Firms that assemble small products need a four-axis SCARA robot arm to carry parts between trays, conveyors and presses. It stands on a pedestal in a dry, guarded cell and runs two shifts. One fitter must be able to lift it into place. The arm swings at full speed only with its tool raised. The load must stay up when power fails, and an operator must be able to lower it by hand. The arm must still know its position after four weeks switched off.

It plugs into our existing servo cabinet (230 V, 1 kVA), whose power and signal cables end in M22 x 1 and M16 x 1 screw couplings.

We are machine builders with a machining and assembly shop. Special tooling must pay back within two years, so it has to stay simple.

| Item | Target or limit |
|---|---|
| Output | 1,500 a year |
| Works cost without cabinet | under $3,500 |
| Payload, reach, stroke | 6 kg, 600 mm, 200 mm |
| Speeds | first joint 420°/s, second 720°/s, vertical 1,100 mm/s, tool 2,000°/s |
| Downward press | 100 N |
| Tool of 0.05 kg m² | full turning speed within 0.3 s |
| Working area | full reach 115° to each side; inward to 180 mm; a strip 250 mm wide behind the base may be barred |
| Tool rotation | at least ±300° |
| Tool end | from 140 mm above the mounting face to 30 mm below |
| Mass | at most 22 kg |
| Swept radius | at most 730 mm |
| Base and connectors | at most 200 mm behind the first axis |
| Height | at most 750 mm |
| Pedestal | top 240 x 190 mm, four M8 on a 150 mm square |
| Tool fit | 20 h7 shaft end, 30 mm long, bore at least 12 mm |
| Hose carrier | two M4, 31 mm apart, above the tool and moving with it |
| Tool services | air 6, 6 and 4 mm; 15-way D-sub; RJ45 |

# The design

**What has to be accelerated**

I split the 600 mm reach into 325 mm for the inner arm and 275 mm for the outer. With the second joint at 150°, the shaft comes in to √(325² + 275² − 2·325·275·cos 30°) = 163 mm from the first axis.

Stretched out, the payload alone gives 6 × 0.6² = 2.2 kg m² about the first axis. The arms bring it to about 4.1, by my mass estimate. When both joints run at full speed, the tool is pulled outward at 0.325 × 7.33² + 0.275 × 19.9² = 126 m/s², so 6 kg pulls sideways with 760 N. That force sizes the shaft's guides.

**Where to put the lift**

I could lift the whole arm on a column in the base. That moves about 17.6 kg, where a moving shaft at the outer end moves 6.6 kg, and it needs thrust in proportion. The shaft wins.

It must also turn. One 20 mm ball screw spline does both jobs: a screw nut above and a spline nut below, on one hollow shaft 412 mm long with a 14 mm bore. The price is coupling. To turn the tool at one height, both nuts must turn together, so the lift motor runs with every tool rotation.

**Four drives**

The first two joints need stiff, flat reduction, and strain wave units bring their own crossed roller bearings. The first is a size 25 at 80:1, rated 63 N m with 137 N m at peak. The second is a size 20 at 50:1, with 25 and 56 N m. Both use the same 400 W motor. It runs at 420/360 × 80 × 60 = 5,600 rpm on the first joint and 6,000 on the second, which is its ceiling. It could overload either reducer, so the cabinet limits its current. At 137 N m the first joint stops from full speed in 4.1 × 7.33/137 ≈ 0.2 s, over about 45°.

The second motor could stand in the base and drive through a long belt. That would take 1.3 kg off the elbow, but 1.3 × 0.325² is only 0.14 kg m² of 4.1. I put the motor on the elbow and save the belt.

A third strain wave unit for the rotation would strain the cost aim, and on the lift such a high ratio would be far too slow. For both I use 100 W motors and 3 mm GT3 belts. The lift runs 32 to 48 teeth: 1,100/20 × 1.5 × 60 = 4,950 rpm. Rated thrust is 0.32 × 1.5 × 2π/0.020 = 151 N before losses. I book 130 N, against 100 N of pressing or about 65 N of hanging weight.

For rotation, a single 20-to-72 stage would give about 2.8 N m at the tool and take 0.63 s to bring 0.05 kg m² to speed. One larger stage of the same total ratio would need a pulley wider than the arm. Two stages of 20 to 72 make 12.96:1. At 10 N m peak the tool is at speed in 0.17 s. The second belt then pulls 10/0.0344 = 291 N, and at 20 mm wide it may carry 400 N.

A hanging 6 kg turns either nut with about 0.2 N m, so one brake would not hold it. Each small motor gets a spring-applied 0.6 N m brake, which makes 0.9 N m at the screw nut and 7.8 N m at the spline nut. A button on top releases both, with 24 V from the cabinet, while the operator supports the load.

**Structure at 1,500 a year**

Milled from solid, the outer arm's frame would start as a block of 386 x 140 x 83 mm, or 12 kg of aluminium, mostly lost as chips. Pressure dies cost too much for this volume. Base, inner arm and frame are gravity die castings in A356 with 1.5° of draft, and milling is kept to seats, joint faces and the base's foot. The base has 6 mm walls and a sand core for its hollow.

The inner arm is a ribbed channel, open below, with an 8 mm roof. At the inner end of its hollows it carries about 65 N m. Even on the slimmer section farther out, 65,000 × 30/296,000 gives only 7 MPa. Strength does not set its section.

The frame has a 5 mm floor and 4.5 mm walls. Its rear motor posts would freeze cut off from the metal supply, so a 12 mm wide rib feeds each from the elbow ring.

The cover is injection moulded in ABS, 2.5 mm thick. Its walls lean inward over the fixing screws, and bosses there would need tall lifters in the mould. I mould four small lugs separately and bond them into dovetails, which keeps the tool simple.

Brackets, panels and motor plates are laser-cut steel, bent where needed, with no special tools. Nut mounts and large pulleys are turned or milled from 6061. Reducers, motors, screw spline, belts, bearings, brakes and conduit fittings are bought.

**Getting thirteen lines past two joints**

The motor shafts fill the middles of both reducers, so nothing can pass there, and hollow units for a 20 mm bundle would cost more. The lines go through a 34.5 mm conduit that arches from the base to a swivel on the elbow axis. Rubber-lined clips hold the bundle at both ends. The 0.92 m between them takes up to 245° of twist, or 266°/m, so I specify cables rated for 360°/m.

User sockets sit on the rear plate and again on a stepped panel over the outer arm. Two lithium cells behind a lid keep the encoders' turn counts.

**Assembly and service**

The first reducer and motor are built on a flange at the bench and lowered into the base. Its screws lie on a 118 mm circle outside the 110 mm reducer, so once the inner arm is off, the drive lifts out of the mounted base.

The inner arm follows. The outer arm is completed on the bench, in this order: reducer and motor, spline nut, countershaft, small motors, screw nut and shaft, harness and panel, cover. It is then set into the elbow and screwed from below. The conduit is locked in its fittings, and bottom plate, rear plate and batteries come last. The rear leads let that plate come 100 mm off the base.

**Check against the brief**

- Reach 600 mm and stroke 200 mm: met, with 3 mm to the upper buffer and 4 mm to the lower.
- Payload 6 kg: drives and brakes suffice by calculation; to be tested, above all the guides with the load's centre below the shaft's tip. The moment of the 760 N there must first be checked against both nuts' ratings.
- Speeds: the motors turn fast enough, but the second joint needs its full 6,000 rpm; to be tested under load. Lift and rotation together need (3,300 + 333) × 1.5 = 5,450 rpm of 6,000.
- Pressing 100 N: met, 130 N rated. Tool run-up: 0.17 s by calculation; to be tested.
- Working area: met, with ±132° at full reach and 163 mm inward. The barred strip takes the full 250 mm, so the lowered 40 mm collar passes 10 mm beside this pedestal. A strip of 220 mm would clear the foot, but the collar would overlap the pedestal's edge by 5 mm. Tool rotation: met, ±360°.
- Tool end: met, 159 mm above to 41 mm below.
- Mass: met, 19 kg with harness. Lifting by one fitter: not shown, since the first two joints have no brakes and can swing; a transport lock must be drawn. Swept radius: met, 655 mm. Behind the first axis: met, 173 mm without the cables' plugs.
- Height: to be tested. It is 592 mm with the arm ahead. At 132° the conduit's ends come from 437 to 264 mm apart and the arch rises, to about 650 mm by my estimate.
- Pedestal, tool fit, hose carrier, services and cabinet couplings: met. The foot is 207 x 170 mm.
- Cabinet's 1 kVA: not shown. At peak torque and full speed the first two joints alone take 137 × 7.33 + 56 × 12.57 = 1,710 W. The cycle's mean power and the cabinet's short-time reserve must be worked out, or the acceleration cut.
- Load held when power fails: by calculation; to be tested. Lowering by hand: missed when the cabinet is dead, as the button needs its 24 V. The cabinet must get a backup battery on the button's line, for the two brakes' 2 × 6/24 = 0.5 A; its capacity and price are still to be worked out. Two-shift life: to be worked out for reducers, nuts and belts from a load cycle, then tested. Four weeks off: met, since 0.2 mA takes only 0.13 Ah from the cells, which hold about 2.4 Ah each.
- Works cost: not costed. Belts, castings, shared motors and untooled sheet parts serve it. Tooling payback: not costed. Both sums are due before release.

Some weak spots stay open. The first joint's stops are bare screw heads 1° past its range. They serve for zeroing and slow moves but not for ½ × 4.1 × 7.33² = 110 J, so the cabinet must watch place and speed, and the guard must enclose the whole swept circle. The buyer has yet to confirm either. The second joint's bare peg, 1.5° past its range, is likewise for slow moves only. Retensioning the second rotation belt means taking off the counter pulley. A falling load may strike the lower buffer with an estimated 13 kN, and its effect on buffer cup, nut plate and frame is untested. If they break, shaft and tool could drop on the operator's hands, so this buffer must become thicker and softer; its height has to be worked out, and may cost a longer shaft. The open inner arm's twist with the elbow bent must be measured. The first castings need an X-ray at the frame's front motor posts and the base's clip gusset.

The model that follows has no backup battery, new buffer or transport lock, and all three hold up its release. Next:

1. Fit the battery, and lower 6 kg by hand with the mains off.
2. Draw the buffer, then let the shaft fall on it with 6 kg through the full stroke, and look for cracks. Keep the mains on for this: without them the cabinet shorts the motors, and they slow the fall.

design.py (build123d, millimetres) builds the pieces and their assembly, and ends with product, the parts list, where each made piece names the folder of its shop programs. Its other words: bodies: what moves as one, the first standing still; joins: how the copies of a body hold; joints: a tree, each at 0 in the pose drawn; stops: copies that meet at the end of a range; couples: gears, screws, belts and cables; cables: drawn only; order: each copy with the way it comes from, and how far; show: about six seconds of the product at work; stands: false if it is held, hung or bolted down; mounted: what a wall, door or bench holds; slings: cloth or cord fast to two bodies; carries: the load of its use; yearly: how many are made in a year; spec: the ratings, loads, sizes and flows of such a product; drives: what moves each axis; tools: tool points with their payload; unit: two parts of one bought reducer or screw. Part 1 of 4:

FILE: design.py
"""Four-axis SCARA, 600 mm reach, 200 mm stroke, 6 kg."""

import math
from functools import cache
from itertools import accumulate

from build123d import *


# ---- Axes
INNER_ARM, OUTER_ARM, STROKE = 325, 275, 200
J1_RANGE, J2_RANGE, J4_RANGE = 132, 150, 360
KEEP_OUT = 250, 245  # the zone behind J1 that the shaft never enters: its width, and how far back it reaches
LEAD = 20

# ---- Common to castings, mouldings and screws
STOCK = 1.5  # left on cast faces that are machined
DRAFT = math.tan(math.radians(1.5))
CAST_R, RIB_R = 3, 2  # inside corners of the castings; the smaller at ribs and low steps
PITCH = {3: 0.5, 4: 0.7, 5: 0.8, 6: 1, 8: 1.25}
CLEAR = {3: 3.4, 4: 4.5, 5: 5.5, 6: 6.6, 8: 9}
SINK, SINK_DEEP = {3: 6.5, 4: 8, 5: 10}, {3: 3.5, 4: 4.5, 5: 5.5}  # counterbores for cap screws
MOTOR_TAP, NUT_TAP, END_TAP, CAP_TAP, STOP_TAP, STRIKER_TAP, FLANGE_TAP, TENSION_TAP = 8.5, 7, 9, 5.5, 18, 20.5, 8, 10  # depths of blind threads
LEAD_IN, SMALL_LEAD_IN, SPIGOT_PLAY, PILOT_LONG, PILOT_DEEP = 0.5, 0.3, 0.04, 3, 3.5
DOWEL_D, DOWEL_LONG, DOWEL_IN, DOWEL_DEEP = 4, 10, 5.5, 6.5  # diamond pins; how far they are pressed in, and the reamed depth
DOWEL_SHANK, DOWEL_HEAD, DOWEL_LAND, DOWEL_ACROSS = 5, 3.98, 1, 3  # length of the round shank; the head over its lands, their width, and the head across them
PRESS, JOURNAL, SLIP, REAM_STOCK = 0.01, 0.005, 0.02, 0.2  # pins (m6), bearing journals (k5) and the holes that slip over them are so much over size
DOWEL_HOLE = DOWEL_D - 0.02  # reamed under size, so that a pin stays in the aluminium

# ---- Base; origin on the floor under J1
BASE_TOP, BASE_REAR, BASE_HALF, BASE_EDGE = 170, -140, 61, 1
BASE_WAIST = [(4, 58.5), (42, 58.5), (75, 60), (108, 62), (141, 64.5), (175, 67.5)]  # height, radius of the round front
SKIRT_R, SKIRT_HALF = 65, 64.5
BASE_FLANK, BASE_ROUND = (-146, -120, -90, -60, -30, 0), (70, 50, 25, 0)  # stations along the flank, then angles round the front
SKIRT_CREASE = (141, 135, 126, 113, 94, 65, 37, 17, 9, 8)  # its height at each station
FOOT_FRONT, FOOT_WIDE, FOOT_THICK, FOOT_CORNER = 67, 170, 10, 18
FOOT_HOLES = [(x, y) for x in (46, -104) for y in (-75, 75)]
FOOT_SEAT_D, FOOT_SEAT_Z, FOOT_SEAT_RUN = 20, 9, 6
FOOT_RELIEF, FOOT_RAIL = 1.5, 20  # it stands on a rail along each side
FOOT_PIN_D, FOOT_PIN_DEEP, FOOT_PINS = 6, 7, [(x, -58) for x, _ in FOOT_HOLES[::2]]  # H7, for ISO 8734 pins in the pedestal; the rear one is blind
BASE_WALL, BASE_FLOOR, BASE_CEILING, BASE_FLANGE = 6, 11, 158, 8
BASE_BORE = 88
USER_HOLES, USER_DEPTH = [(x, y) for x in (-120, -100) for y in (-50, 50)], 6
SIDE_HOLES = [(x, z) for x in (-117, -55) for z in (42, 85)]
J1_STOP_R, J1_STOP_ANGLE = 87, 141.6  # 13 mm heads meet at 133 degrees
CONDUIT_X, CONDUIT_THREAD = -112, 36
EARTH_BOSS_R, EARTH_Z, EARTH_PCD, EARTH_FACE = 13, 12, 17, 28  # on the floor, faced through the conduit's hole
FOOT_EARTH, FOOT_EARTH_TAP = (-20, 7), 11  # y and z of the outside earth terminal, under the power socket
TERMINAL_THICK, LOCK_THICK = 0.8, 0.5  # ring terminals and their serrated washers
HATCH_X, HATCH_LONG, HATCH_WIDE = -15, 120, 90  # opening under the motor
BOTTOM_LAP, BOTTOM_THICK, BOTTOM_RECESS, BOTTOM_SINK = 10, 3, 5, 6.72
REAR_Z, REAR_OPENING, REAR_PLATE = 90, (90, 128), (120, 154)
REAR_SCREWS = [(y, REAR_Z + z) for y in (-51.5, 51.5) for z in (-62, 0, 62)]

# ---- Inner arm; origin on the floor under J1
ARM_LOW, ARM_TOP, ELBOW_TOP = 181, 226, 233
# x, half width, height and depth of the flank's crease, size of the top edge
ARM_PLAN = [(377.5, 0, 226, 0, 1.5), (373.5, 20, 226, 0, 1.5), (362, 37, 226, 0, 1.5), (345, 48.5, 226, 0, 1.5), (326, 52.5, 225, 0, 1.5), (312, 52, 221, 0.2, 2), (299, 51, 209, 0.6, 3), (282, 50.5, 199, 0.8, 3.5), (255, 50, 195, 0.8, 3.5), (210, 50, 195, 0.8, 3.5),
            (150, 50.5, 195, 0.8, 3.5), (96, 53, 195, 0.8, 3.5), (55, 57.5, 195, 0.8, 3.5), (25, 63, 195, 0.8, 3.5), (0, 66, 195, 0.8, 3.5), (-25, 61, 195, 0.8, 3.5), (-46.5, 46.5, 195, 0.8, 3.5), (-61, 25, 195, 0.8, 3.5), (-66, 0, 195, 0.8, 3.5)]
ARM_RAMP = (267, 305)
ARM_BEVEL = [(318, ARM_LOW), (350, 185.5), (382, 195.5)]
ARM_ROOF, ARM_RIB, BAY_WIDE = 8, 6, 38
STRIKER_SEAT, STRIKER_WASHER = (17, 1), (16, 8.4, 1.6)  # spot face and ISO 7089 washer
ARM_BAYS = [(67, 133), (141, 200), (208, 269)]  # hollows from below, each side of the middle rib
CAP_D, CAP_THICK, CAP_Z, CAP_SCREWS = 92, 1.5, 196, 70

# ---- Outer arm; origin on the floor under J2
FRAME_LOW, BELLY, SEAM, SEAM_GAP = 234, 240, 288, 0.4
BELLY_SPAN, ELBOW_BOSS_R, NOSE_BOSS = (22, 340), 46, (47, 56)  # the boss under the nose flares into the belly between these radii
# x, half width, height of the frame's crease, height and depth of the cover's crease, size of the cover's shoulder
STATIONS = [(330, 0, 269, 301, 0, 24), (326, 21, 269, 301, 0, 24), (314, 39, 268, 302, 0, 22), (297, 50.5, 266, 304, 0, 18), (275, 57, 264, 309, 0, 14), (240, 62.5, 261, 322, 0, 12), (205, 66.5, 259, 342, 0.1, 12),
            (168, 69, 257, 362, 1.2, 12), (126, 70, 256, 373, 1.6, 12), (80, 68.5, 256, 379, 1.6, 12), (35, 64.5, 256, 383, 1.6, 11), (0, 59.5, 257, 385, 1.6, 10), (-24, 52, 259, 386, 1.4, 8), (-43, 38, 261, 387, 1, 7), (-53, 20, 262, 387, 0.5, 7), (-56, 0, 262, 387, 0.3, 7)]
FRAME_TUCK = (2, 11)
FRAME_WALL, FLOOR, FLOOR_R, FRAME_KNEE, MOTOR_FACE = 4.5, 245, 5, 262, 84
RIBS, RIB_THICK, RIB_TOP, TAIL_FLOOR = (140, 210), 4, 254, (-30, 72)  # cross ribs; centre and radius of the raised floor under the J2 motor
FEED_RIB_WIDE = 12  # from the J2 ring to each rear motor post, which it feeds as the casting freezes
COVER_TOP, COVER_CREST, COVER_FALL, COVER_CROWN, COVER_WALL = 435, 5, 0.00095, 0.0012, 2.5
COVER_LEAN = (0.02, 0.00045)
TURRET_R, TURRET_STEP, TURRET_TOP, TURRET_NECK_R, TURRET_BLEND = 26.5, 394, 409, 25, 14
PEG_X, PEG_D, PEG_LONG, PEG_RIM, PEG_SINK, PEG_TAP = 124, 21, 15, 3, (14, 9), 22  # meets the inner arm at 151.5 degrees
PEG_SPIGOT_D, PEG_SPIGOT_LONG, PEG_SEAT_DEEP = 14, 4, 4.5  # stands in an H7 seat, and takes a knock off the screw
ZERO_ANGLE, ZERO_R, ZERO_D, ZERO_BOSS_R = 135, 54, 6, 8  # at this angle of J2 a 6 h6 gauge pin passes up through the inner arm into the frame
POCKETS = [(x, side * y) for x, y in ((9, 54.5), (235, 56.5)) for side in (1, -1)]
POCKET_WIDE, POCKET_TOP = 16, 260
INSERT_D, INSERT_LONG = 5, 8  # brass, M4
COVER_BOSS_R, LUG_WIDE, LUG_HIGH, LUG_BACK, LUG_CURVE, LUG_ANGLES = 5, 9, 12, 4, 260, (99.5, -99.5, 82.8, -82.8)  # the frame's bosses, and the lugs that stand on them
LUG_FOOT, LUG_PLAY = [(LUG_BACK + 1, 10), (3, 10), (1.4, 8.4)], 0.05  # half of a lug's dovetail
RAIL_AT, RAIL_THICK, RAIL_HIGH, RAIL_DRAFT = (1.2, 10.2), 2, 80, 0.5  # the ribs that hold it, and run out in the leaning wall

# ---- Strain wave units and servo motors, to catalogue sizes
J1_GEAR = dict(outside=110, spline=85, long=37, teeth=63.5, spline_pcd=77, flange_pcd=102, m=4, ratio=80, rings=(66, 90))
J2_GEAR = dict(outside=90, spline=70, long=33, teeth=50.8, spline_pcd=62, flange_pcd=84, m=3, ratio=50, rings=(53, 72))
BIG_MOTOR = dict(side=60, long=82, cap=23, flange=8.5, pilot=50, pcd=70, holes=4, shaft=14, reach=30, socket=12)
SMALL_MOTOR = dict(side=40, long=52, cap=18, flange=6, pilot=30, pcd=46, holes=2, shaft=8, reach=38, socket=5.5)
SPLINE_SCREWS, FLANGE_SCREWS, MOTOR_GAP = 16, 12, 14  # the gap lies between motor face and circular spline
HUB_SPAN, KEY_AT, WASHER_THICK = (-9, 17), 19, 3
J1_SEAT, J2_SEAT = 177, 238  # faces of the circular splines
J1_FLANGE_D, J1_FLANGE_THICK, J1_FLANGE_PCD = 130, 10, 118  # its screws stand outside the reducer, so that the whole drive lifts out
GEAR_PILOT, HUB_ROOM, MOTOR_RING, RING_SEAT = 6, 36, 49, (53.8, 1.15)  # a 1.5 O-ring is stretched over each motor's pilot, and squeezed in this seat
SHAFT_FLAT = 0.5  # two on each small motor, for the set screws

# ---- Ball screw spline
TIP, SHAFT_D, SHAFT_BORE, SHAFT_LONG, TOOL_END = 159, 20, 14, 412, 30
COLLAR_D, COLLAR_THICK, COLLAR_FLAT, COLLAR_HOLES, COLLAR_EDGE = 40, 10, 19, 31, 1
COLLAR_SPOT, SPOT_D = 1.5, 4.1  # the set screws stand so deep in spots of this width in the shaft
TOP_PITCH, TOP_THREAD_LONG = 1, 12  # M20 x 1 on the shaft's upper end, for the top collar
NUT_D, NUT_FLANGE_D, NUT_FLANGE_THICK, NUT_PCD, SLEEVE_D, SLEEVE_PCD, BALL_ROW = 48, 64, 6, 56, 39, 31, 7
SPLINE_NUT_Z, SPLINE_RING, SPLINE_SLEEVE, RING_LIP = 237, (-33, 6), (-31, 26), (37, 1.5)
SCREW_RING, SCREW_SLEEVE = (-16, 9), (-25, 20)
BUFFER_D, BUFFER_BORE, BUFFER_THICK, BUFFER_SEAT = 36, 22, 5, (36.2, 1)
OVERTRAVEL, CUP_FOOT, CUP_R, CUP_ROOM = 4, 6, 23, 1  # from the end of the stroke to the lower buffer, which lies in a cup over the screw nut
HOUSING_R, HOUSING_HALF, HOUSING_THICK, HOUSING_LOW, HOUSING_NECK, HOUSING_FLARE, HOUSING_PILOT = 44.5, 33, 8, 216, 26, 37, 65
HOUSING_SCREWS, HOUSING_NOTCH = [(x, y) for x in (-26.5, 26.5) for y in (-26.5, 26.5)], (10, 4)
REAR_PILLAR, FRONT_PILLAR, PILLAR_TOP, NUT_PLATE_THICK = (-19, 44), (12, 43), 317, 8  # about the shaft
BUSH_D, BUSH_LONG, BUSH_DEEP = 8, 8, (4, 4.5)  # hollow dowels round the rear screws; their seats in pillar and plate
NUT_PLATE = [(36, 17), (18, 48), (-26, 52), (-43, 17)]  # half outline

# ---- Belt drives, 3 mm GT3
BELT_PITCH, BELT_LAND, BELT_BACK, TOOTH_R, TOOTH_HIGH = 3, 0.38, 0.88, 0.85, 1.14  # land and back lie so far from the pitch line
GROOVE_PLAY, GROOVE_EDGE = 0.02, 0.3  # round the belt's tooth; radius at the groove's mouth
# Teeth of both pulleys, teeth and width of the belt. A belt bears 20 N for each mm of width; at peak torque they pull 57, 90 and 291 N.
J3_BELT, J4_FIRST_BELT, J4_SECOND_BELT = (32, 48, 164, 9), (20, 72, 106, 9), (20, 72, 118, 20)
J3_ANGLE, J4_ANGLE, PULLEY_DROP = -9, 20, 18.5
PLATE_THICK, PLATE_SLOT_X, PLATE_SLIDE, PLATE_TAB_X, PLATE_TAB_LOW, TENSION_DROP = 4, 31, 4, -46, -18, 9
POST_R, REAR_PILLAR_R, POST_STEP = 5.6, 7, 0.4  # at their tops; below the seam they are thicker by the step
PLATE_OUTLINE = [(41, 9), (8, 28.5), (-8, 28.5), (-22, 22), (-38, 9), (-60, 9)]  # half
BRAKE_PCD, BRAKE_D, BRAKE_LONG, BRAKE_SPACER, BRAKE_SQUARE, BRAKE_HUB_AT = 48, 42, 21, 25, 12, 26
BLOCK_LOW, BLOCK_EAR, EAR_THICK, BLOCK_ENDS, BLOCK_HALF, BLOCK_KEEL, BLOCK_SLOT_Y, BLOCK_INSIDE_R = 246.5, 254, 5.5, (-16, 26), 26, 22, 40, 8.5
BLOCK_WINDOW, BLOCK_SCREW_Z = (44, 25, 6), 250.5  # the window's width, height and corner
END_FLOAT = 0.5  # the shaft hangs on the upper bearing's flange, and the lower outer ring slides free; rings, pinion and block scatter by 0.39 at most
LOWER_BEARING, UPPER_BEARING, BEARING_D, BEARING_FLANGE = (8, 12.5, 7), (10, 13.8, 6), 22, (25, 1.5)  # F608 and F6900: bore, inner ring, width
PINION_LOW, PINION_LONG, PINION_HUB, PULLEY_KEY = 254.5, 24, 12, (2, 16, 1.2, 1)  # DIN 6885: width, length, depths in shaft and hub
END_THREAD, END_SCREW_LONG = 5, 10  # the countershaft's end screw, of class 10.9; its head spans the lower bearing's bore
COUNTER_HEAD, COUNTER_PCD, COUNTER_WIDE, COUNTER_RECESS, COUNTER_BORE = (28, 4), 20, 11, (30, 2.5), 12  # the countershaft's head, and the pulley that is screwed to it
LIGHTENING = (46, 6, 12)  # circle, count and size of the holes in the counter pulley
SCREW_PULLEY_WIDE, SPLINE_PULLEY_WIDE, PULLEY_SOCKET, NUT_PULLEY_WEB, PULLEY_BORE, PULLEY_RECESS = 13, 23, 8, 8, 21.5, 57

# ---- User panel, brackets and boards
SHEET, BEND_R = 2, 2
PANEL_LEVELS, PANEL_RISERS, PANEL_ENDS = (430, 418, 399), (25.5, 107), (-31, 184)  # top faces, middles of the risers
PANEL_OUTLINE = [(184, 42), (100, 42), (84, 42), (34, 36), (12, 36), (-20, 27), (-31, 10)]  # half
OPENING = [(178, 37), (96, 37), (25, 31.5), (-15, 25), (-27.5, 9)]  # half
PANEL_SCREWS = [(x, side * y, level, seat) for x, y, level, seat in ((16, 27, 0, 433), (92, 35, 1, 425), (176, 35, 2, 404)) for side in (1, -1)]
BUTTON_X, LAMP_X, DSUB_X, AIR_X, AIR_Y, NETWORK_X, STAY_SCREW_X = 41, 66, 91, 122, 19.5, 146, 167
UNION_HIGH = 12, 30  # outside the rear plate, and above the panel
BUTTON_TRAVEL = 2.5
DSUB_SCREWS, DSUB_CUT, DSUB_HOLE, DSUB_SHELL, JACK_HIGH = 33.3, (28.8, 11.4), 3.2, (24.7, 7.9, 6.1), 4  # DA-15 of IEC 60807-3, mounted from behind
BRACKET_X, BRACKET_FOOT, BRACKET_STUD, BRACKET_NOTCH = 32, (21, 47), (44, 23), (392, 17)
BRACKET_WAIST, BRACKET_WINDOW = (382, 46), (357, 388, 21)  # height and half width; sill, top and half width of the harness's window
TAB_TOP, TAB_END, TAB_HALF = 364, 51, 19  # bent forward out of the window, for the harness's clip
STAY_X, STAY_WIDE, STAY_FOOT = 179, 30, (237, 8)
BOARD, BOARD_HOLES, BOARD_LIFT, BRAKE_BOARD_Z, BATTERY_BOARD_X = (52, 34, 1.6), (44, 26), 8, 334, -45
BRAKE_PLUGS, BATTERY_PLUGS, PLUG_HIGH = dict(control=(-10, 6), j3_brake=(10, -10), j4_brake=(1, -10), button=(12, 6), lamp=(-12, -9)), dict(cells=(10, 9), backup=(-7, 9)), 7
# On the rear plate, across and up from its middle
POWER_SOCKET, SIGNAL_SOCKET, REAR_NETWORK, REAR_DSUB, REAR_AIR, REAR_EARTH = (20, -44), (-20, -44), (26, 49), (33, 4), [(15, -14), (15, 6), (15, 26)], (0, -57)
SOCKET_LONG, PLUG_LONG = 10, 20  # behind the rear plate's face: the round sockets, and the harness plugs in their backs
MOUTH_THREADS, MOUTH_DEEP, WELL_DEEP = (22, 16), 8, 8  # the cabinet's cables screw into the round sockets; the pins stand in wells under the thread
PIN_RINGS, PIN_D, PIN_LONG, EARTH_LEAD, WELL_D = ([(5.2, 3), (14.8, 10)], [(3, 3), (7.6, 9), (12, 14)]), 1, 5.5, 2, (3.2, 14)  # circle and count of each ring
LID_AT, LID, LID_THICK, LID_WINDOW, LID_SCREWS, HOLDER_SCREWS = (-20, 19), (48, 88), 3, (35, 66), (38, 78), 58

# ---- Conduit
CONDUIT_D, CONDUIT_ROOT, CONDUIT_BORE, CONDUIT_RIB = 34.5, 30.5, 28, 7.3
CONDUIT_LOW, CONDUIT_TOP, CONDUIT_BENDS, ELBOW_R, ELBOW_SEAT = 184, 575, (238, 220), 30, 20

# ---- Rubber-lined P-clips, which squeeze the harness at both ends of its free length
# The bundle that each takes; from its axis to the screw, whose washer passes the loop; the rubber's straight run, and its angle round the loop
BASE_CLIP, ARM_CLIP, J2_CLIP = (20, 18.5, 8, 299), (18, 17.5, 7.5, 297), (9, 13, 5, 283)
CLIP_BAND, CLIP_THICK, CLIP_LINER, CLIP_LIP, CLIP_WIDE, CLIP_BEND, CLIP_LEGS, CLIP_HOLE = 12, 0.8, 1.5, 0.8, 14.4, 1.5, 1.8, 5.3
BASE_CLIP_AT, ARM_CLIP_AT, J2_CLIP_AT = (-96, 3, 130), (42.5, -6, TAB_TOP), (BRACKET_X - SHEET / 2, 26, 374)  # on their seats, under the bundle's axis
GUSSET_THICK, GUSSET_CORNER = 8, (10.5, 122)  # cast between the base's wall and ceiling; y and z of its free corner
CLIP_WASHER = 10, 5.3, 1


UP = (Align.CENTER, Align.CENTER, Align.MIN)
DOWN = (Align.CENTER, Align.CENTER, Align.MAX)


def polar(r, angle, about=(0, 0)):
    return about[0] + r * math.cos(math.radians(angle)), about[1] + r * math.sin(math.radians(angle))


def circle_of(d, count, start=0, about=(0, 0)):
    return [polar(d / 2, start + 360 * k / count, about) for k in range(count)]


def at_height(points, z):
    return [(x, y, z) for x, y in points]


def between(table, x):
    """The value at x on straight lines through a table of (x, value)."""
    (x0, v0), (x1, v1) = next((pair for pair in zip(table, table[1:]) if x <= pair[1][0]), table[-2:])
    return v0 + (v1 - v0) * (x - x0) / (x1 - x0)


def inward(plan, k, depth):
    """Point k of a half outline, moved inward by depth."""
    full = [(plan[1][0], -plan[1][1]), *plan, (plan[-2][0], -plan[-2][1])]
    a, b, c = (Vector(*p[:2]) for p in full[k:k + 3])
    along = ((b - a).normalized() * (c - b).length + (c - b).normalized() * (b - a).length).normalized()
    return b.X - along.Y * depth, b.Y + along.X * depth


def ring(plan, half):
    """A closed smooth curve through one point for each station of the plan and through their mirror images, as cubic spans."""
    both = lambda points: [*points[::-1], *((p[0], -p[1], *p[2:]) for p in points[1:])]
    flat, points = both([p[:2] for p in plan]), [Vector(p) for p in both([tuple(p) for p in half])]
    steps = [0, *accumulate(map(math.dist, flat, flat[1:]))]
    curve = Edge.make_spline(points[:-1], periodic=True, parameters=steps).geom_adaptor()
    ways = [Vector(curve.DN(step, 1)) / 3 for step in steps]
    return [[points[k], points[k] + ways[k] * (steps[k + 1] - steps[k]), points[k + 1] - ways[k + 1] * (steps[k + 1] - steps[k]), points[k + 1]] for k in range(len(points) - 1)]


def skin(plan, sections, bands):
    """A solid through one section for each station of the plan. A band takes two points of each section (straight) or three (curved); the first and last rings are flat."""
    rings = [ring(plan, level) for level in zip(*sections)]
    faces, first = [Face(Wire([Edge.make_bezier(*span) for span in end])) for end in (rings[0], rings[-1])], 0
    for count in bands:
        for rows in zip(*rings[first:first + count]):
            middle = [[m * 2 - (a + b) / 2 for a, m, b in zip(*rows)]] if count == 3 else []
            faces.append(Face.make_bezier_surface([rows[0], *middle, rows[-1]]))
        first += count - 1
    return Solid(Shell(faces)).fix()


def lofted(*bands):
    """A solid lofted band by band through closed wires, creased between the bands."""
    faces = [face for band in bands for face in Shell.make_loft(band, ruled=len(band) == 2).faces()]
    return Solid(Shell([Face(bands[0][0]), *faces, Face(bands[-1][-1])])).fix()


def boss(x, y, low, top, r):
    """A cast or moulded boss of radius r at its top."""
    return Solid.make_cone(r + DRAFT * abs(top - low), r, abs(top - low), Plane((x, y, low), z_dir=(0, 0, top - low)))


def drafted(outline, wide_at, narrow_at, angle=1.5):
    """An outline at one height, narrowing toward another."""
    face = Pos(0, 0, wide_at) * outline.face()
    way = Vector(0, 0, narrow_at - wide_at)
    return Solid.extrude_taper(face if face.normal_at().dot(way) > 0 else -face, way, angle)


def pad(x, y, low, top, long, wide, corner):
    """A drafted block of that size at its top."""
    grow = DRAFT * abs(top - low)
    with BuildSketch(mode=Mode.PRIVATE) as outline, Locations((x, y)):
        RectangleRounded(long + 2 * grow, wide + 2 * grow, corner + grow)
    return drafted(outline.sketch, low, top)


def web(x, y, low, top, r):
    """A round-ended boss that runs on outward into the side wall."""
    return pad(x, y + math.copysign(20 - r, y), low, top, 2 * r, 40, r - 0.01)


def crowned(solid, radius, end=-1):
    """A solid with the edges of its top rounded, or with end 0 those of its bottom."""
    return solid.fillet(radius, solid.edges().group_by(Axis.Z)[end])


def stand(bosses, radius, below=math.inf):
    """Leaves bosses or ribs standing in the hollow that is being built, with a fillet along their roots."""
    add(bosses, mode=Mode.SUBTRACT)
    fillet([edge for edge in edges(Select.NEW) if edge.center().Z < below], radius)


def across(outline, reach=120):
    """An outline in x and z, drawn out to both sides."""
    return Solid.extrude(Face(Plane.XZ.offset(reach) * Wire(outline)), (0, 2 * reach, 0))


def polyline(*points):
    return [Edge.make_line(a, b) for a, b in zip(points, points[1:])]


def mirrored(half):
    return [*half, *((x, -y) for x, y in half[::-1])]


def rounded(points, radius, grow=0):
    """An outline with round corners."""
    with BuildSketch(mode=Mode.PRIVATE) as outline:
        Polygon(*points, align=None)
        fillet([v for v in outline.vertices() if abs(turning(points, v)) > 0.05], radius)
        if grow:
            offset(amount=grow)
    return outline.sketch


def turning(points, corner):
    k = min(range(len(points)), key=lambda i: math.dist(points[i], (corner.X, corner.Y)))
    a, b, c = (Vector(*points[i % len(points)]) for i in (k - 1, k, k + 1))
    return (b - a).normalized().cross((c - b).normalized()).Z


def turned(*profile):
    """A solid of revolution about z from (radius, z) corners; a third number rounds the corner."""
    with BuildPart(mode=Mode.PRIVATE) as part:
        with BuildSketch(Plane.XZ) as section:
            Polygon(*(corner[:2] for corner in profile), align=None)
            for r, z, radius in (corner for corner in profile if len(corner) == 3):
                fillet(section.vertices().sort_by_distance((r, z))[0], radius)
        revolve(axis=Axis.Z)
    return part.part


def bent(line, thick, radius, wide):
    """Sheet bent along a middle line in x and z."""
    with BuildPart(mode=Mode.PRIVATE) as part:
        with BuildSketch(Plane.XZ):
            with BuildLine():
                FilletPolyline(*line, radius=radius + thick / 2)
            trace(line_width=thick)
        extrude(amount=wide / 2, both=True)
    return part.part


def drilled(d, depth, sink=0, sink_depth=0, point=True):
    """What a drill takes out below z = 0, with its counterbore."""
    head = [(sink / 2, 4), (sink / 2, -sink_depth), (d / 2, -sink_depth)] if sink else [(d / 2, 4)]
    return turned((0, 4), *head, (d / 2, -depth), (0, -depth - point * 0.182 * d))


def tap_drill(m, depth):
    """Size and full depth of the drill for a blind thread."""
    return round(m - PITCH[m], 2), depth + 2.5 * PITCH[m]


def tapped(m, depth):
    """A blind thread below z = 0, and the drilled hole under it."""
    core, deep = tap_drill(m, depth)
    return turned((0, 1), (m / 2, 1), (m / 2, -depth), (core / 2, -depth), (core / 2, -deep), (0, -deep - 0.182 * core))


def seat(d, depth, lead_in=LEAD_IN):
    """A flat-bottomed bore below z = 0, with its lead-in."""
    return turned((0, 2), (d / 2 + lead_in, 2), (d / 2 + lead_in, 0), (d / 2, -lead_in), (d / 2, -depth), (0, -depth))


def reamed(d, depth=DOWEL_DEEP):
    """A blind hole for a pin below z = 0, and the drilled hole under it."""
    core = round(d - REAM_STOCK, 1) / 2
    return turned((0, 1), (d / 2, 1), (d / 2, -depth), (core, -depth), (core, -depth - 1), (0, -depth - 1 - 0.364 * core))


def motor_seat(depth):
    """The bore for an arm motor's pilot below z = 0, with the seat of its O-ring."""
    r, (wide, deep) = BIG_MOTOR["pilot"] / 2, RING_SEAT
    return turned((0, 2), (wide / 2, 2), (wide / 2, -deep), (r + SMALL_LEAD_IN, -deep), (r, -deep - SMALL_LEAD_IN), (r, -depth), (0, -depth))


FLIP = Rot(180, 0, 0)


def down_at(points, z):
    return [Pos(x, y, z) for x, y in points]


def up_at(points, z):
    return [Pos(x, y, z) * FLIP for x, y in points]


def cut(tool, places):
    """Takes the tool out of the piece that is being built, at each of the places."""
    add([place * tool for place in places], mode=Mode.SUBTRACT)


def pitch_r(teeth):
    return teeth * BELT_PITCH / (2 * math.pi)


def centres(belt):
    """The distance between the axes at which a belt is tight."""
    r1, r2, span = pitch_r(belt[0]), pitch_r(belt[1]), belt[2] * BELT_PITCH / 2
    for _ in range(30):
        a = math.asin((r2 - r1) / span)
        span = (belt[2] * BELT_PITCH - r1 * (math.pi - 2 * a) - r2 * (math.pi + 2 * a)) / (2 * math.cos(a))
    return span


# ---- Places that follow from the sizes
SHAFT_AT = (OUTER_ARM, 0)
COUNTER_AT = (OUTER_ARM - centres(J4_SECOND_BELT), 0)
J3_AT, J4_AT = polar(-centres(J3_BELT), J3_ANGLE, SHAFT_AT), polar(-centres(J4_FIRST_BELT), J4_ANGLE, COUNTER_AT)
J3_POSTS, J4_POSTS = circle_of(2 * PLATE_SLOT_X, 2, J3_ANGLE, J3_AT), circle_of(2 * PLATE_SLOT_X, 2, J4_ANGLE, J4_AT)
BLOCK_POSTS = circle_of(2 * BLOCK_SLOT_Y, 2, 90, COUNTER_AT)
PILLARS = mirrored([REAR_PILLAR]) + mirrored([FRONT_PILLAR])
PILLAR_SPOTS, HOUSING_SPOTS = ([(OUTER_ARM + x, y) for x, y in spots] for spots in (PILLARS, HOUSING_SCREWS))
BRACKET_FEET, BRACKET_STUDS, STAY_FEET = (mirrored([spot]) for spot in (BRACKET_FOOT, BRACKET_STUD, STAY_FOOT))
J1_STOPS = mirrored([polar(J1_STOP_R, J1_STOP_ANGLE)])
J1_FLANGE_SCREWS, J1_FLANGE_DOWEL = circle_of(J1_FLANGE_PCD, FLANGE_SCREWS, 180 / FLANGE_SCREWS), ((BASE_BORE + J1_FLANGE_PCD) / -4, 0)
J1_SPLINE_DOWEL, J2_SPLINE_DOWEL = ((gear["spline_pcd"] / 2, 0) for gear in (J1_GEAR, J2_GEAR))
J1_ARM_DOWEL, J2_ARM_DOWEL = ((x + gear["flange_pcd"] / 2, 0) for gear, x in ((J1_GEAR, 0), (J2_GEAR, INNER_ARM)))
ARM_ZERO_HOLE, FRAME_ZERO_HOLE = (INNER_ARM - ZERO_R, 0), polar(ZERO_R, 180 - ZERO_ANGLE)
BASE_CLIP_SCREW, ARM_CLIP_SCREW, J2_CLIP_SCREW = ((x, y + clip[1], z) for (x, y, z), clip in ((BASE_CLIP_AT, BASE_CLIP), (ARM_CLIP_AT, ARM_CLIP), (J2_CLIP_AT, J2_CLIP)))
BASE_EARTHS = circle_of(EARTH_PCD, 3, 0, (CONDUIT_X, 0))
MOTOR_SCREWS = circle_of(BIG_MOTOR["pcd"], 4, 45)
J1_SPLINE_SCREWS, J2_SPLINE_SCREWS = (circle_of(gear["spline_pcd"], SPLINE_SCREWS, 180 / SPLINE_SCREWS) for gear in (J1_GEAR, J2_GEAR))
J1_ARM_SCREWS, J2_ARM_SCREWS = (circle_of(gear["flange_pcd"], FLANGE_SCREWS, 180 / FLANGE_SCREWS, (x, 0)) for gear, x in ((J1_GEAR, 0), (J2_GEAR, INNER_ARM)))
J1_FACE, J2_FACE = J1_SEAT + J1_GEAR["long"], J2_SEAT - J2_GEAR["long"]
CAP_SPOTS = circle_of(CAP_SCREWS, 3, 60)
BOTTOM_ROOM = HATCH_LONG + 2 * BOTTOM_LAP + 1, HATCH_WIDE + 2 * BOTTOM_LAP + 1
BOTTOM_SCREWS = [polar(HATCH_WIDE / 2 + BOTTOM_LAP / 2, side * angle + 90 - 90 * side, (side * (HATCH_LONG - HATCH_WIDE) / 2, 0)) for side in (1, -1) for angle in (-70, 0, 70)]
BOARD_SPOTS = [(x * BOARD_HOLES[0] / 2, y * BOARD_HOLES[1] / 2) for x in (-1, 1) for y in (-1, 1)]
LID_SPOTS = [(x * LID_SCREWS[0] / 2, y * LID_SCREWS[1] / 2) for x in (-1, 1) for y in (-1, 1)]
NUT_SCREWS, SLEEVE_SCREWS = circle_of(NUT_PCD, 6, 30), circle_of(SLEEVE_PCD, 6)
NUT_PLATE_TAPS = NUT_SCREWS + [(x - OUTER_ARM, y) for x, y in STAY_FEET]
SMALL_MOTOR_SCREWS, BRAKE_SCREWS = circle_of(SMALL_MOTOR["pcd"], 2, 45), circle_of(BRAKE_PCD, 2, 90)
LIGHTENING_SPOTS, COUNTER_SCREWS, COLLAR_SPOTS = circle_of(*LIGHTENING[:2], 30), circle_of(COUNTER_PCD, 4, 45), circle_of(COLLAR_HOLES, 2, 90)
SCREW_NUT_Z, STRIKER_Z = PILLAR_TOP + NUT_PLATE_THICK, ARM_LOW + STRIKER_SEAT[1]
CUP_Z, LOWER_BUFFER_Z = SCREW_NUT_Z + NUT_FLANGE_THICK, TIP + SHAFT_LONG - COLLAR_THICK - STROKE - OVERTRAVEL - BUFFER_THICK
UPPER_BUFFER_Z = SPLINE_NUT_Z + SPLINE_SLEEVE[0] + BUFFER_SEAT[1] - BUFFER_THICK
J3_TRAVEL = -STROKE - OVERTRAVEL, UPPER_BUFFER_Z - TIP - TOOL_END - COLLAR_THICK  # from buffer to buffer
BEARING_LOW, BEARING_TOP = PINION_LOW - LOWER_BEARING[2], PINION_LOW + PINION_LONG + UPPER_BEARING[2]
BLOCK_TOP, BLOCK_SEAT = BEARING_TOP - BEARING_FLANGE[1], BEARING_LOW + BEARING_FLANGE[1] + END_FLOAT  # the faces under the bearings' flanges
COUNTER_Z, COUNTER_FACE = BEARING_TOP + 0.5, BEARING_TOP + 1 + COUNTER_HEAD[1]  # the counter pulley's underside, and the face that it is screwed to
J4_PLATE_Z = COUNTER_Z + COUNTER_WIDE / 2 + PULLEY_DROP - PLATE_THICK


# ---------------------------------------------------------------- Outer shapes
def base_point(k, radius, half):
    if k >= len(BASE_FLANK):
        return polar(radius, BASE_ROUND[k - len(BASE_FLANK)])
    share = min(-BASE_FLANK[k] / 90, 1)
    return BASE_FLANK[k], radius + (half - radius) * share * share * (3 - 2 * share)


def base_ring(half):
    both = lambda points: [*points, *((p[0], -p[1], *p[2:]) for p in points[-2::-1])]
    plan, points = both([base_point(k, SKIRT_R, BASE_HALF) for k in range(len(half))]), both(half)
    return Wire([Edge.make_spline(points, parameters=[0, *accumulate(map(math.dist, plan, plan[1:]))]), Edge.make_line(points[-1], points[0])])


def base_column(heights, inset=0):
    """Rings round the waisted column, at one list of heights for each station."""
    return [base_ring([(*base_point(k, between(BASE_WAIST, z) - inset, BASE_HALF - inset), z) for k, z in enumerate(level)]) for level in zip(*heights)]


@cache
def base_skin():
    """The column with its bevelled top edge, and the skirt that stands proud of it below the swept crease."""
    skirt = lambda k, z: (*base_point(k, SKIRT_R, SKIRT_HALF - 0.022 * z), z)
    ledge = [z + 1.2 * math.dist(skirt(k, z)[:2], base_point(k, between(BASE_WAIST, z), BASE_HALF)) for k, z in enumerate(SKIRT_CREASE)]
    low, edge = (base_ring([skirt(k, z) for k, z in enumerate(level)]) for level in ([BASE_WAIST[0][0]] * len(SKIRT_CREASE), SKIRT_CREASE))
    brim, top = BASE_TOP - BASE_EDGE, BASE_WAIST[-1][0]
    column = base_column([[z + (brim - z) * step / 4 for step in range(5)] for z in ledge])
    return lofted([low, edge], [edge, column[0]], column, [column[-1], *base_column([[top]] * len(ledge), top - brim)])


def arm_top(x):
    share = min(max((x - ARM_RAMP[0]) / (ARM_RAMP[1] - ARM_RAMP[0]), 0), 1)
    return ARM_TOP + (ELBOW_TOP - ARM_TOP) * share * share * (3 - 2 * share)


def under_arm():
    """All that lies under the inner arm, whose underside is bevelled at the elbow."""
    (x0, z0), _, (x1, z1) = ARM_BEVEL
    return across([Edge.make_three_point_arc(*ARM_BEVEL), *polyline((x1, z1), (x1 + 80, z1), (x1 + 80, z0 - 60), (-150, z0 - 60), (-150, z0), (x0, z0))], 160)


@cache
def inner_arm_skin():
    """The drafted flank with its fine crease, the rounded top edge, and the top that rises to the elbow."""
    def section(k):
        x, _, crease, step, edge = ARM_PLAN[k]
        top = arm_top(x)
        spots = [(ARM_LOW - 2, 0), (crease, 0), (crease + 1.2, step), (top - edge, step), (top - edge / 3, step + edge / 5), (top - 0.2, step + edge * 0.7), (ELBOW_TOP + 1, step + edge * 0.7 + (ELBOW_TOP + 1 - top) * 1.2)]
        return [(*inward(ARM_PLAN, k, DRAFT * (z - ARM_LOW - 14) + more), z) for z, more in spots]
    (x0, x1), third = ARM_RAMP, (ARM_RAMP[1] - ARM_RAMP[0]) / 3
    ramp = Edge.make_bezier((x0, ARM_TOP), (x0 + third, ARM_TOP), (x1 - third, ELBOW_TOP), (x1, ELBOW_TOP))
    above = across([ramp, *polyline((x1, ELBOW_TOP), (400, ELBOW_TOP), (400, 260), (-90, 260), (-90, ARM_TOP), (x0, ARM_TOP))])
    return skin(ARM_PLAN, map(section, range(len(ARM_PLAN))), (2, 2, 2, 3, 2)) - above - under_arm()


def frame_point(k, z, inset=0):
    """The flank of the outer arm's frame: nearly upright under the seam, tucked in below its crease."""
    return Vector(*inward(STATIONS, k, inset + between([(FRAME_LOW, FRAME_TUCK[1]), (STATIONS[k][2], FRAME_TUCK[0]), (SEAM, 0)], z)), z)


def frame_body(low, top):
    return skin(STATIONS, [[frame_point(k, z) for z in (low, crease, top)] for k, (_, _, crease, *_) in enumerate(STATIONS)], (2, 2))


def frame_tub(top):
    """The inside of the frame, whose wall curves into its floor."""
    def section(k):
        corner, knee, rim = (frame_point(k, z, FRAME_WALL) for z in (FLOOR, FRAME_KNEE, top))
        foot, start = frame_point(k, FLOOR, FRAME_WALL + FLOOR_R), corner + (knee - corner) * FLOOR_R / (FRAME_KNEE - FLOOR)
        return [foot, (foot + start) / 4 + corner / 2, start, (start + rim) / 4 + knee / 2, rim]
    return skin(STATIONS, map(section, range(len(STATIONS))), (3, 3))


def cover_top(x, y):
    return COVER_TOP - COVER_FALL * (x - COVER_CREST) ** 2 - COVER_CROWN * y * y


def cover_lean(z):
    return COVER_LEAN[0] * (z - SEAM) + COVER_LEAN[1] * (z - SEAM) ** 2


def cover_section(k, wall, low):
    """Points up one station of the cover: flank, crease, upper flank, shoulder and top."""
    _, _, _, crease, ledge, shoulder = STATIONS[k]
    top = lambda x, y: cover_top(x, y) - wall * math.hypot(1, 2 * COVER_FALL * (x - COVER_CREST))
    flank = lambda z, more: Vector(*inward(STATIONS, k, wall + cover_lean(z) + more), z)
    corner = flank(SEAM, ledge)
    for _ in range(6):
        corner = flank(top(corner.X, corner.Y), ledge)
    shoulder -= wall / 2
    start, end = flank(corner.Z - shoulder, ledge), inward(STATIONS, k, wall + cover_lean(corner.Z) + ledge + shoulder)
    end = Vector(*end, top(*end))
    middle = Vector(OUTER_ARM / 4, 0)
    half, last = (middle + (end - middle) * share for share in (0.55, 0.1))
    return [flank(low, 0), flank((low + crease - 2) / 2, 0), flank(crease - 2, 0), flank(crease + 2, ledge), flank((crease + 2 + start.Z) / 2, ledge), start, (start + end) / 4 + corner / 2, end,
            (half.X, half.Y, top(half.X, half.Y)), (last.X, last.Y, top(middle.X, 0) - 2 * COVER_FALL * (middle.X - COVER_CREST) * (last.X - middle.X))]


def turret(hood, wall):
    """The turret round the shaft, flaring into the hood."""
    angles, sections = range(0, 181, 30), []
    radius = lambda z: TURRET_R - wall + DRAFT * (TURRET_STEP - z)
    for angle in angles:
        spot = lambda r, z: Vector(*polar(r, angle, SHAFT_AT), z)
        on_hood = lambda r: spot(r, max(p.Z for p, _ in hood.find_intersection_points(Axis(spot(r, 0), (0, 0, 1)))))
        corner = on_hood(radius(cover_top(*polar(TURRET_R, angle, SHAFT_AT))))
        foot, neck = on_hood(radius(corner.Z) + TURRET_BLEND) - Vector(0, 0, 1), spot(radius(corner.Z + TURRET_BLEND), corner.Z + TURRET_BLEND)
        sections.append([spot(TURRET_R / 2, SEAM + 30), foot, (foot + neck) / 4 + corner / 2, neck, spot(radius(TURRET_STEP - wall), TURRET_STEP - wall)])
    return skin([polar(TURRET_R, angle) for angle in angles], sections, (2, 3, 2))


@cache
def cover_body(wall=0, low=SEAM):
    """The cover as one solid or, with a wall, the room inside it."""
    hood = skin(STATIONS, [cover_section(k, wall, low) for k in range(len(STATIONS))], (3, 2, 3, 3, 3))
    return hood + turret(hood, wall) + boss(OUTER_ARM, 0, TURRET_STEP - 6, TURRET_TOP - wall, TURRET_NECK_R - 0.3 - wall)


# ---------------------------------------------------------------- Castings
def base_outside():
    """The base as it leaves the die, which parts along the robot's middle plane."""
    half, lean = FOOT_WIDE / 2 + STOCK, DRAFT * FOOT_WIDE / 2
    with BuildPart() as base:
        with BuildSketch(Plane.XY.offset(-10)):
            add(rounded([(FOOT_FRONT + STOCK + lean, 0), *mirrored([(FOOT_FRONT + STOCK, half), (BASE_REAR - 8, half)])], FOOT_CORNER))
        extrude(amount=30)
        with BuildSketch(Plane.YZ):
            Polygon((-half - 1, FOOT_THICK), (0, FOOT_THICK + 1.6), (half + 1, FOOT_THICK), (half + 1, 40), (-half - 1, 40), align=None)
        extrude(amount=200, both=True, mode=Mode.SUBTRACT)
        add(base_skin())
        fillet([edge for edge in base.edges(Select.NEW) if edge.center().X > BASE_REAR], CAST_R)
        for y, more in ((-half - 1, 0), (0, lean), (half + 1, 0)):
            with BuildSketch(Plane.XZ.offset(y)), Locations((BASE_REAR - 1 - more, BASE_TOP / 2)):
                Rectangle(300, BASE_TOP + 2 + 2 * more, align=(Align.MIN, Align.CENTER))
        loft(ruled=True, mode=Mode.INTERSECT)
    return base.part


def base_gusset():
    """Carries the harness's clip, clear of the tools that pass through the conduit's hole."""
    with BuildPart(mode=Mode.PRIVATE) as gusset:
        with BuildSketch(Plane.YZ.offset(BASE_CLIP_AT[0])), Locations(GUSSET_CORNER):
            RectangleRounded(BASE_HALF, BASE_HALF, CAST_R + 1, align=Align.MIN)
        extrude(amount=GUSSET_THICK)
    return gusset.part


def base_core(prints=8):
    """The room inside the base, with its three openings."""
    levels = [BASE_FLOOR + (BASE_CEILING - BASE_FLOOR) * step / 4 for step in range(5)]
    with BuildPart() as core:
        add(lofted(base_column([levels] * len(SKIRT_CREASE), BASE_WALL)))
        split(bisect_by=Plane.YZ.offset(BASE_REAR + BASE_FLANGE))
        fillet(core.edges(), CAST_R + 1)
        stand([crowned(pad(x, y + math.copysign(6, y), BASE_CEILING + 1, BASE_TOP - STOP_TAP - 7, 18, 30, 8), CAST_R + 1, 0) for x, y in J1_STOPS], CAST_R)
        stand(boss(CONDUIT_X, 0, BASE_FLOOR - 1, EARTH_Z + STOCK, EARTH_BOSS_R), RIB_R)
        stand(base_gusset(), RIB_R)
        with BuildSketch(Plane.XY.offset(-prints)), Locations((HATCH_X, 0)):
            SlotOverall(HATCH_LONG, HATCH_WIDE)
        extrude(amount=prints + BASE_FLOOR + 1)
        with BuildSketch(Plane.YZ.offset(BASE_REAR - prints)), Locations((0, REAR_Z)):
            RectangleRounded(*REAR_OPENING, 6)
        extrude(amount=prints + BASE_FLANGE + 1)
        with Locations((0, 0, BASE_CEILING - 1)):
            Cylinder(BASE_BORE / 2 - 2, BASE_TOP - BASE_CEILING + 1 + prints, align=UP)
    return core.part


def foot_outline():
    with BuildSketch(mode=Mode.PRIVATE) as foot, Locations(((FOOT_FRONT + BASE_REAR) / 2, 0)):
        RectangleRounded(FOOT_FRONT - BASE_REAR, FOOT_WIDE, FOOT_CORNER)
    return foot.sketch

def make_base():
    outside, core = base_outside(), base_core()
    with BuildPart() as base:
        add(outside)
        add(core, mode=Mode.SUBTRACT)
        extrude(foot_outline(), amount=BASE_TOP, mode=Mode.INTERSECT)
        Box(4 * BASE_TOP, FOOT_WIDE - 2 * FOOT_RAIL, FOOT_RELIEF, align=UP, mode=Mode.SUBTRACT)
        cut(reamed(FOOT_PIN_D, FOOT_THICK + 2), up_at(FOOT_PINS[:1], FOOT_RELIEF))
        cut(reamed(FOOT_PIN_D, FOOT_PIN_DEEP), up_at(FOOT_PINS[1:], FOOT_RELIEF))
        with BuildSketch(), Locations((HATCH_X, 0)):  # the bottom plate lies in here
            SlotOverall(*BOTTOM_ROOM)
        extrude(amount=BOTTOM_RECESS, mode=Mode.SUBTRACT)
        cut(drilled(3, BASE_FLOOR, point=False), up_at([(HATCH_X + x, y) for x, y in BOTTOM_SCREWS], BOTTOM_RECESS))
        cut(Cylinder(EARTH_FACE / 2, 3, align=UP, mode=Mode.PRIVATE), down_at([(CONDUIT_X, 0)], EARTH_Z))
        cut(drilled(4, EARTH_Z + 1, point=False), up_at(BASE_EARTHS, 0))
        cut(drilled(CLEAR[8], FOOT_THICK + 2, FOOT_SEAT_D), down_at(FOOT_HOLES, FOOT_SEAT_Z))
        cut(Cylinder(FOOT_SEAT_D / 2, 4, align=UP, mode=Mode.PRIVATE), down_at([(x, y + math.copysign(FOOT_SEAT_RUN, y)) for x, y in FOOT_HOLES], FOOT_SEAT_Z))
        roof = BASE_TOP - BASE_CEILING + 1
        cut(seat(BASE_BORE, roof), down_at([(0, 0)], BASE_TOP))
        cut(drilled(CONDUIT_THREAD, roof, point=False), down_at([(CONDUIT_X, 0)], BASE_TOP))
        cut(tapped(4, FLANGE_TAP), down_at(J1_FLANGE_SCREWS, BASE_TOP))
        cut(reamed(DOWEL_HOLE), down_at([J1_FLANGE_DOWEL], BASE_TOP))
        cut(tapped(8, STOP_TAP), down_at(J1_STOPS, BASE_TOP))
        cut(tapped(4, USER_DEPTH), down_at(USER_HOLES, BASE_TOP))
        cut(drilled(4, BASE_FLANGE + 2, point=False), [Pos(BASE_REAR, y, z) * Rot(0, -90, 0) for y, z in REAR_SCREWS])
        cut(drilled(5, GUSSET_THICK + 1, point=False), [Pos(BASE_CLIP_SCREW) * Rot(0, -90, 0)])
        cut(tapped(4, FOOT_EARTH_TAP), [Pos(BASE_REAR, *FOOT_EARTH) * Rot(0, -90, 0)])
        cut(drilled(4, 13, point=False), [Pos(x, side * SKIRT_HALF, z) * Rot(-90 * side, 0, 0) for x, z in SIDE_HOLES for side in (1, -1)])
    return base.part


def arm_bay(x0, x1, side):
    """One hollow of the inner arm; the first pair goes round the striker's boss."""
    roof, low = ARM_TOP - ARM_ROOF, ARM_LOW - 3
    with BuildPart(mode=Mode.PRIVATE) as bay:
        add(pad((x0 + x1) / 2, side * (ARM_RIB + 2 + BAY_WIDE) / 2, low, roof, x1 - x0, BAY_WIDE, 6))
        if x0 < J1_STOP_R < x1:
            add(boss(J1_STOP_R, 0, roof + 1, low - 1, STRIKER_SEAT[0] / 2 + 0.5), mode=Mode.SUBTRACT)
            fillet([edge for edge in bay.edges(Select.NEW) if low + 1 < edge.center().Z < roof - 1], CAST_R + 2)
        fillet(bay.edges().group_by(Axis.Z)[-1], CAST_R + 1)
    return bay.part


def inner_arm_hollows():
    """What the die forms inside the inner arm: from below, and from above."""
    roof, gear_r, low, step = ARM_TOP - ARM_ROOF, J1_GEAR["outside"] / 2, ARM_LOW - 3, J1_FACE - GEAR_PILOT
    shoulder = turned((0, low), (gear_r + 3.5, low), (gear_r + 2.7, step, RIB_R), (gear_r - STOCK, step), (gear_r - 2, J1_FACE - STOCK, RIB_R), (gear_r - 13, J1_FACE - STOCK), (gear_r - 16, roof, CAST_R + 1), (0, roof))
    gear_r = J2_GEAR["outside"] / 2
    elbow = turned((0, ELBOW_TOP + 2), (gear_r - 1, ELBOW_TOP + 2), (gear_r - 2, J2_FACE + STOCK, CAST_R), (gear_r - 13, J2_FACE + STOCK), (gear_r - 15, J2_FACE - 1.5, CAST_R), (0, J2_FACE - 1.5))
    cap = crowned(boss(INNER_ARM, 0, low, CAP_Z, CAP_D / 2 + RIB_R), RIB_R)
    return [shoulder, *(arm_bay(*bay, side) for bay in ARM_BAYS for side in (1, -1)), cap], [elbow.moved(Pos(INNER_ARM, 0))]


def make_inner_arm():
    outside, (below, above) = inner_arm_skin(), inner_arm_hollows()
    with BuildPart() as arm:
        add(outside)
        add(below + above, mode=Mode.SUBTRACT)
        cut(seat(J1_GEAR["outside"], GEAR_PILOT), up_at([(0, 0)], J1_FACE - GEAR_PILOT))
        cut(drilled(CLEAR[4], ARM_TOP - J1_FACE + 1, SINK[4], SINK_DEEP[4], point=False), down_at(J1_ARM_SCREWS, ARM_TOP))
        cut(reamed(DOWEL_HOLE), up_at([J1_ARM_DOWEL], J1_FACE) + down_at([J2_ARM_DOWEL], J2_FACE))
        cut(drilled(ZERO_D, ELBOW_TOP - ARM_LOW, point=False), up_at([ARM_ZERO_HOLE], ARM_LOW))
        cut(drilled(*STRIKER_SEAT, point=False), up_at([(J1_STOP_R, 0)], ARM_LOW))
        cut(tapped(8, STRIKER_TAP), up_at([(J1_STOP_R, 0)], STRIKER_Z))
        cut(drilled(J2_GEAR["outside"] + 1, ELBOW_TOP - J2_FACE - GEAR_PILOT, point=False), down_at([(INNER_ARM, 0)], ELBOW_TOP))
        cut(seat(J2_GEAR["outside"], GEAR_PILOT, SMALL_LEAD_IN), down_at([(INNER_ARM, 0)], J2_FACE + GEAR_PILOT))
        cut(drilled(CLEAR[3], J2_FACE - CAP_Z + 1, SINK[3], SINK_DEEP[3], point=False), up_at(J2_ARM_SCREWS, CAP_Z))
        cut(tapped(3, CAP_TAP), up_at([(INNER_ARM + x, y) for x, y in CAP_SPOTS], CAP_Z))
    return arm.part


# Places, top, radius, thread and its depth
FREE_POSTS = [(J3_POSTS, PILLAR_TOP, POST_R, 5, 12), (J4_POSTS, J4_PLATE_Z, POST_R, 5, 12), (BLOCK_POSTS, BLOCK_EAR, POST_R, 5, 9)]
WALL_POSTS = [(PILLAR_SPOTS[:2], PILLAR_TOP, REAR_PILLAR_R, 5, 14), (PILLAR_SPOTS[2:], PILLAR_TOP, POST_R, 5, 14)]
FRAME_POSTS = FREE_POSTS + WALL_POSTS + [(BRACKET_FEET, SEAM, POST_R, 4, 10)]


def frame_outside():
    """The outer arm's frame with the relief under its belly and the pockets for the cover's screws."""
    low, (x0, x1), (foot, root) = FRAME_LOW - STOCK, BELLY_SPAN, NOSE_BOSS
    with BuildPart() as relief:
        add(pad((x0 + x1) / 2, 0, low - 1, BELLY, x1 - x0, 200, 5))
        add([boss(0, 0, BELLY + 1, low - 2, ELBOW_BOSS_R), boss(*FRAME_ZERO_HOLE, BELLY + 1, low - 2, ZERO_BOSS_R)], mode=Mode.SUBTRACT)
        fillet([edge for edge in relief.edges(Select.NEW) if low < edge.center().Z < BELLY - 1], CAST_R)
        add(Pos(*SHAFT_AT) * turned((0, low - 2), (foot - DRAFT * (STOCK + 2), low - 2), (foot, FRAME_LOW), (root, BELLY), (0, BELLY)), mode=Mode.SUBTRACT)
        fillet(relief.edges().group_by(Axis.Z)[-1], RIB_R)
        stand([boss(*COUNTER_AT, BELLY + 1, BELLY - 4, 15), pad(PEG_X - 19, 0, BELLY + 1, BELLY - 2.5, 56, 30, 14) + boss(PEG_X, 0, BELLY + 1, low, PEG_D / 2 + 1.5)], RIB_R)
    pockets = [crowned(pad(x, y + math.copysign(8.5, y), low - 1, POCKET_TOP - 0.5, POCKET_WIDE, 30, 2), 1.5) for x, y in POCKETS]
    return frame_body(low, SEAM - SEAM_GAP) - relief.part - pockets


def feed_rib(x, y):
    """Runs from the J2 ring, on which sprue and risers stand, into the root of a post."""
    start, end = J2_GEAR["spline"] / 2, math.hypot(x, y)
    rib = pad((start + end) / 2, 0, FLOOR - 1, RIB_TOP, end - start, FEED_RIB_WIDE, CAST_R + 1)
    return crowned(rib, CAST_R).rotate(Axis.Z, math.degrees(math.atan2(y, x)))


def frame_room(top=SEAM + 1):
    """The hollow of the frame, round its posts, webs and ribs."""
    low, high, motor, half = FLOOR - 1, top + 1, J2_SEAT + MOTOR_GAP, POCKET_WIDE / 2 + FRAME_WALL
    block = lambda x0, x1, y, inside, z, corner: pad((x0 + x1) / 2, math.copysign(abs(y) - inside + 15, y), low, z, x1 - x0, 30, corner)
    housing = lambda x0, x1, y: crowned(block(x0, x1, y, 10.5, POCKET_TOP + 6, 6), CAST_R + 1)
    with BuildPart() as room:
        add(frame_tub(top))
        stand([web(x, y, low, high, r + POST_STEP + DRAFT * (z + STOCK - high)) for spots, z, r, _, _ in WALL_POSTS for x, y in spots], CAST_R, top - 0.1)
        stand([block(POCKETS[0][0] - COVER_BOSS_R - 0.5, x + POST_R + 1.5, y, POST_R + 1, high, 7) for x, y in BRACKET_FEET], CAST_R, top - 0.1)
        stand([housing(x - half, x + half - 7, y) for x, y in POCKETS[:2]], RIB_R + 0.5)
        stand([housing(x - half, x + half + 7, y) for x, y in POCKETS[2:]], RIB_R)
        stand([web(x, y, low, high, COVER_BOSS_R + 0.5) for x, y in POCKETS[2:]], RIB_R, top - 0.1)
        stand([crowned(boss(TAIL_FLOOR[0], 0, low, motor - 0.5, TAIL_FLOOR[1]), CAST_R), *(crowned(pad(x, 0, low, RIB_TOP, RIB_THICK, 160, 1), 1.5) for x in RIBS), boss(PEG_X, 0, low, FLOOR + 8, 7)], RIB_R)
        stand([boss(x, y, low, z + STOCK, r + POST_STEP) for spots, z, r, _, _ in FREE_POSTS for x, y in spots], CAST_R, top - 0.1)
        stand([feed_rib(*posts[1]) for posts in (J3_POSTS, J4_POSTS)], RIB_R)
        add(boss(0, 0, motor - 1, motor + STOCK, MOTOR_FACE / 2 - 1), mode=Mode.SUBTRACT)
        add(crowned(boss(*COUNTER_AT, FLOOR + 1, FLOOR - 3.5, 10), RIB_R, 0))
        add([boss(0, 0, motor + STOCK + 1, FRAME_LOW - 3, BIG_MOTOR["pilot"] / 2 - 2.5), boss(*SHAFT_AT, FLOOR + 1, FRAME_LOW - 3, HOUSING_PILOT / 2 - 2.5)])
    return room.part


def frame_tops():
    """What stands above the seam. Its roots lie in the die's parting and are drawn sharp."""
    posts = [boss(x, y, SEAM - 3, top + STOCK, r) for spots, top, r, _, _ in FRAME_POSTS for x, y in spots if top >= SEAM]
    return posts + [boss(x, y, SEAM - 3, SEAM + STOCK, COVER_BOSS_R) for x, y in POCKETS]
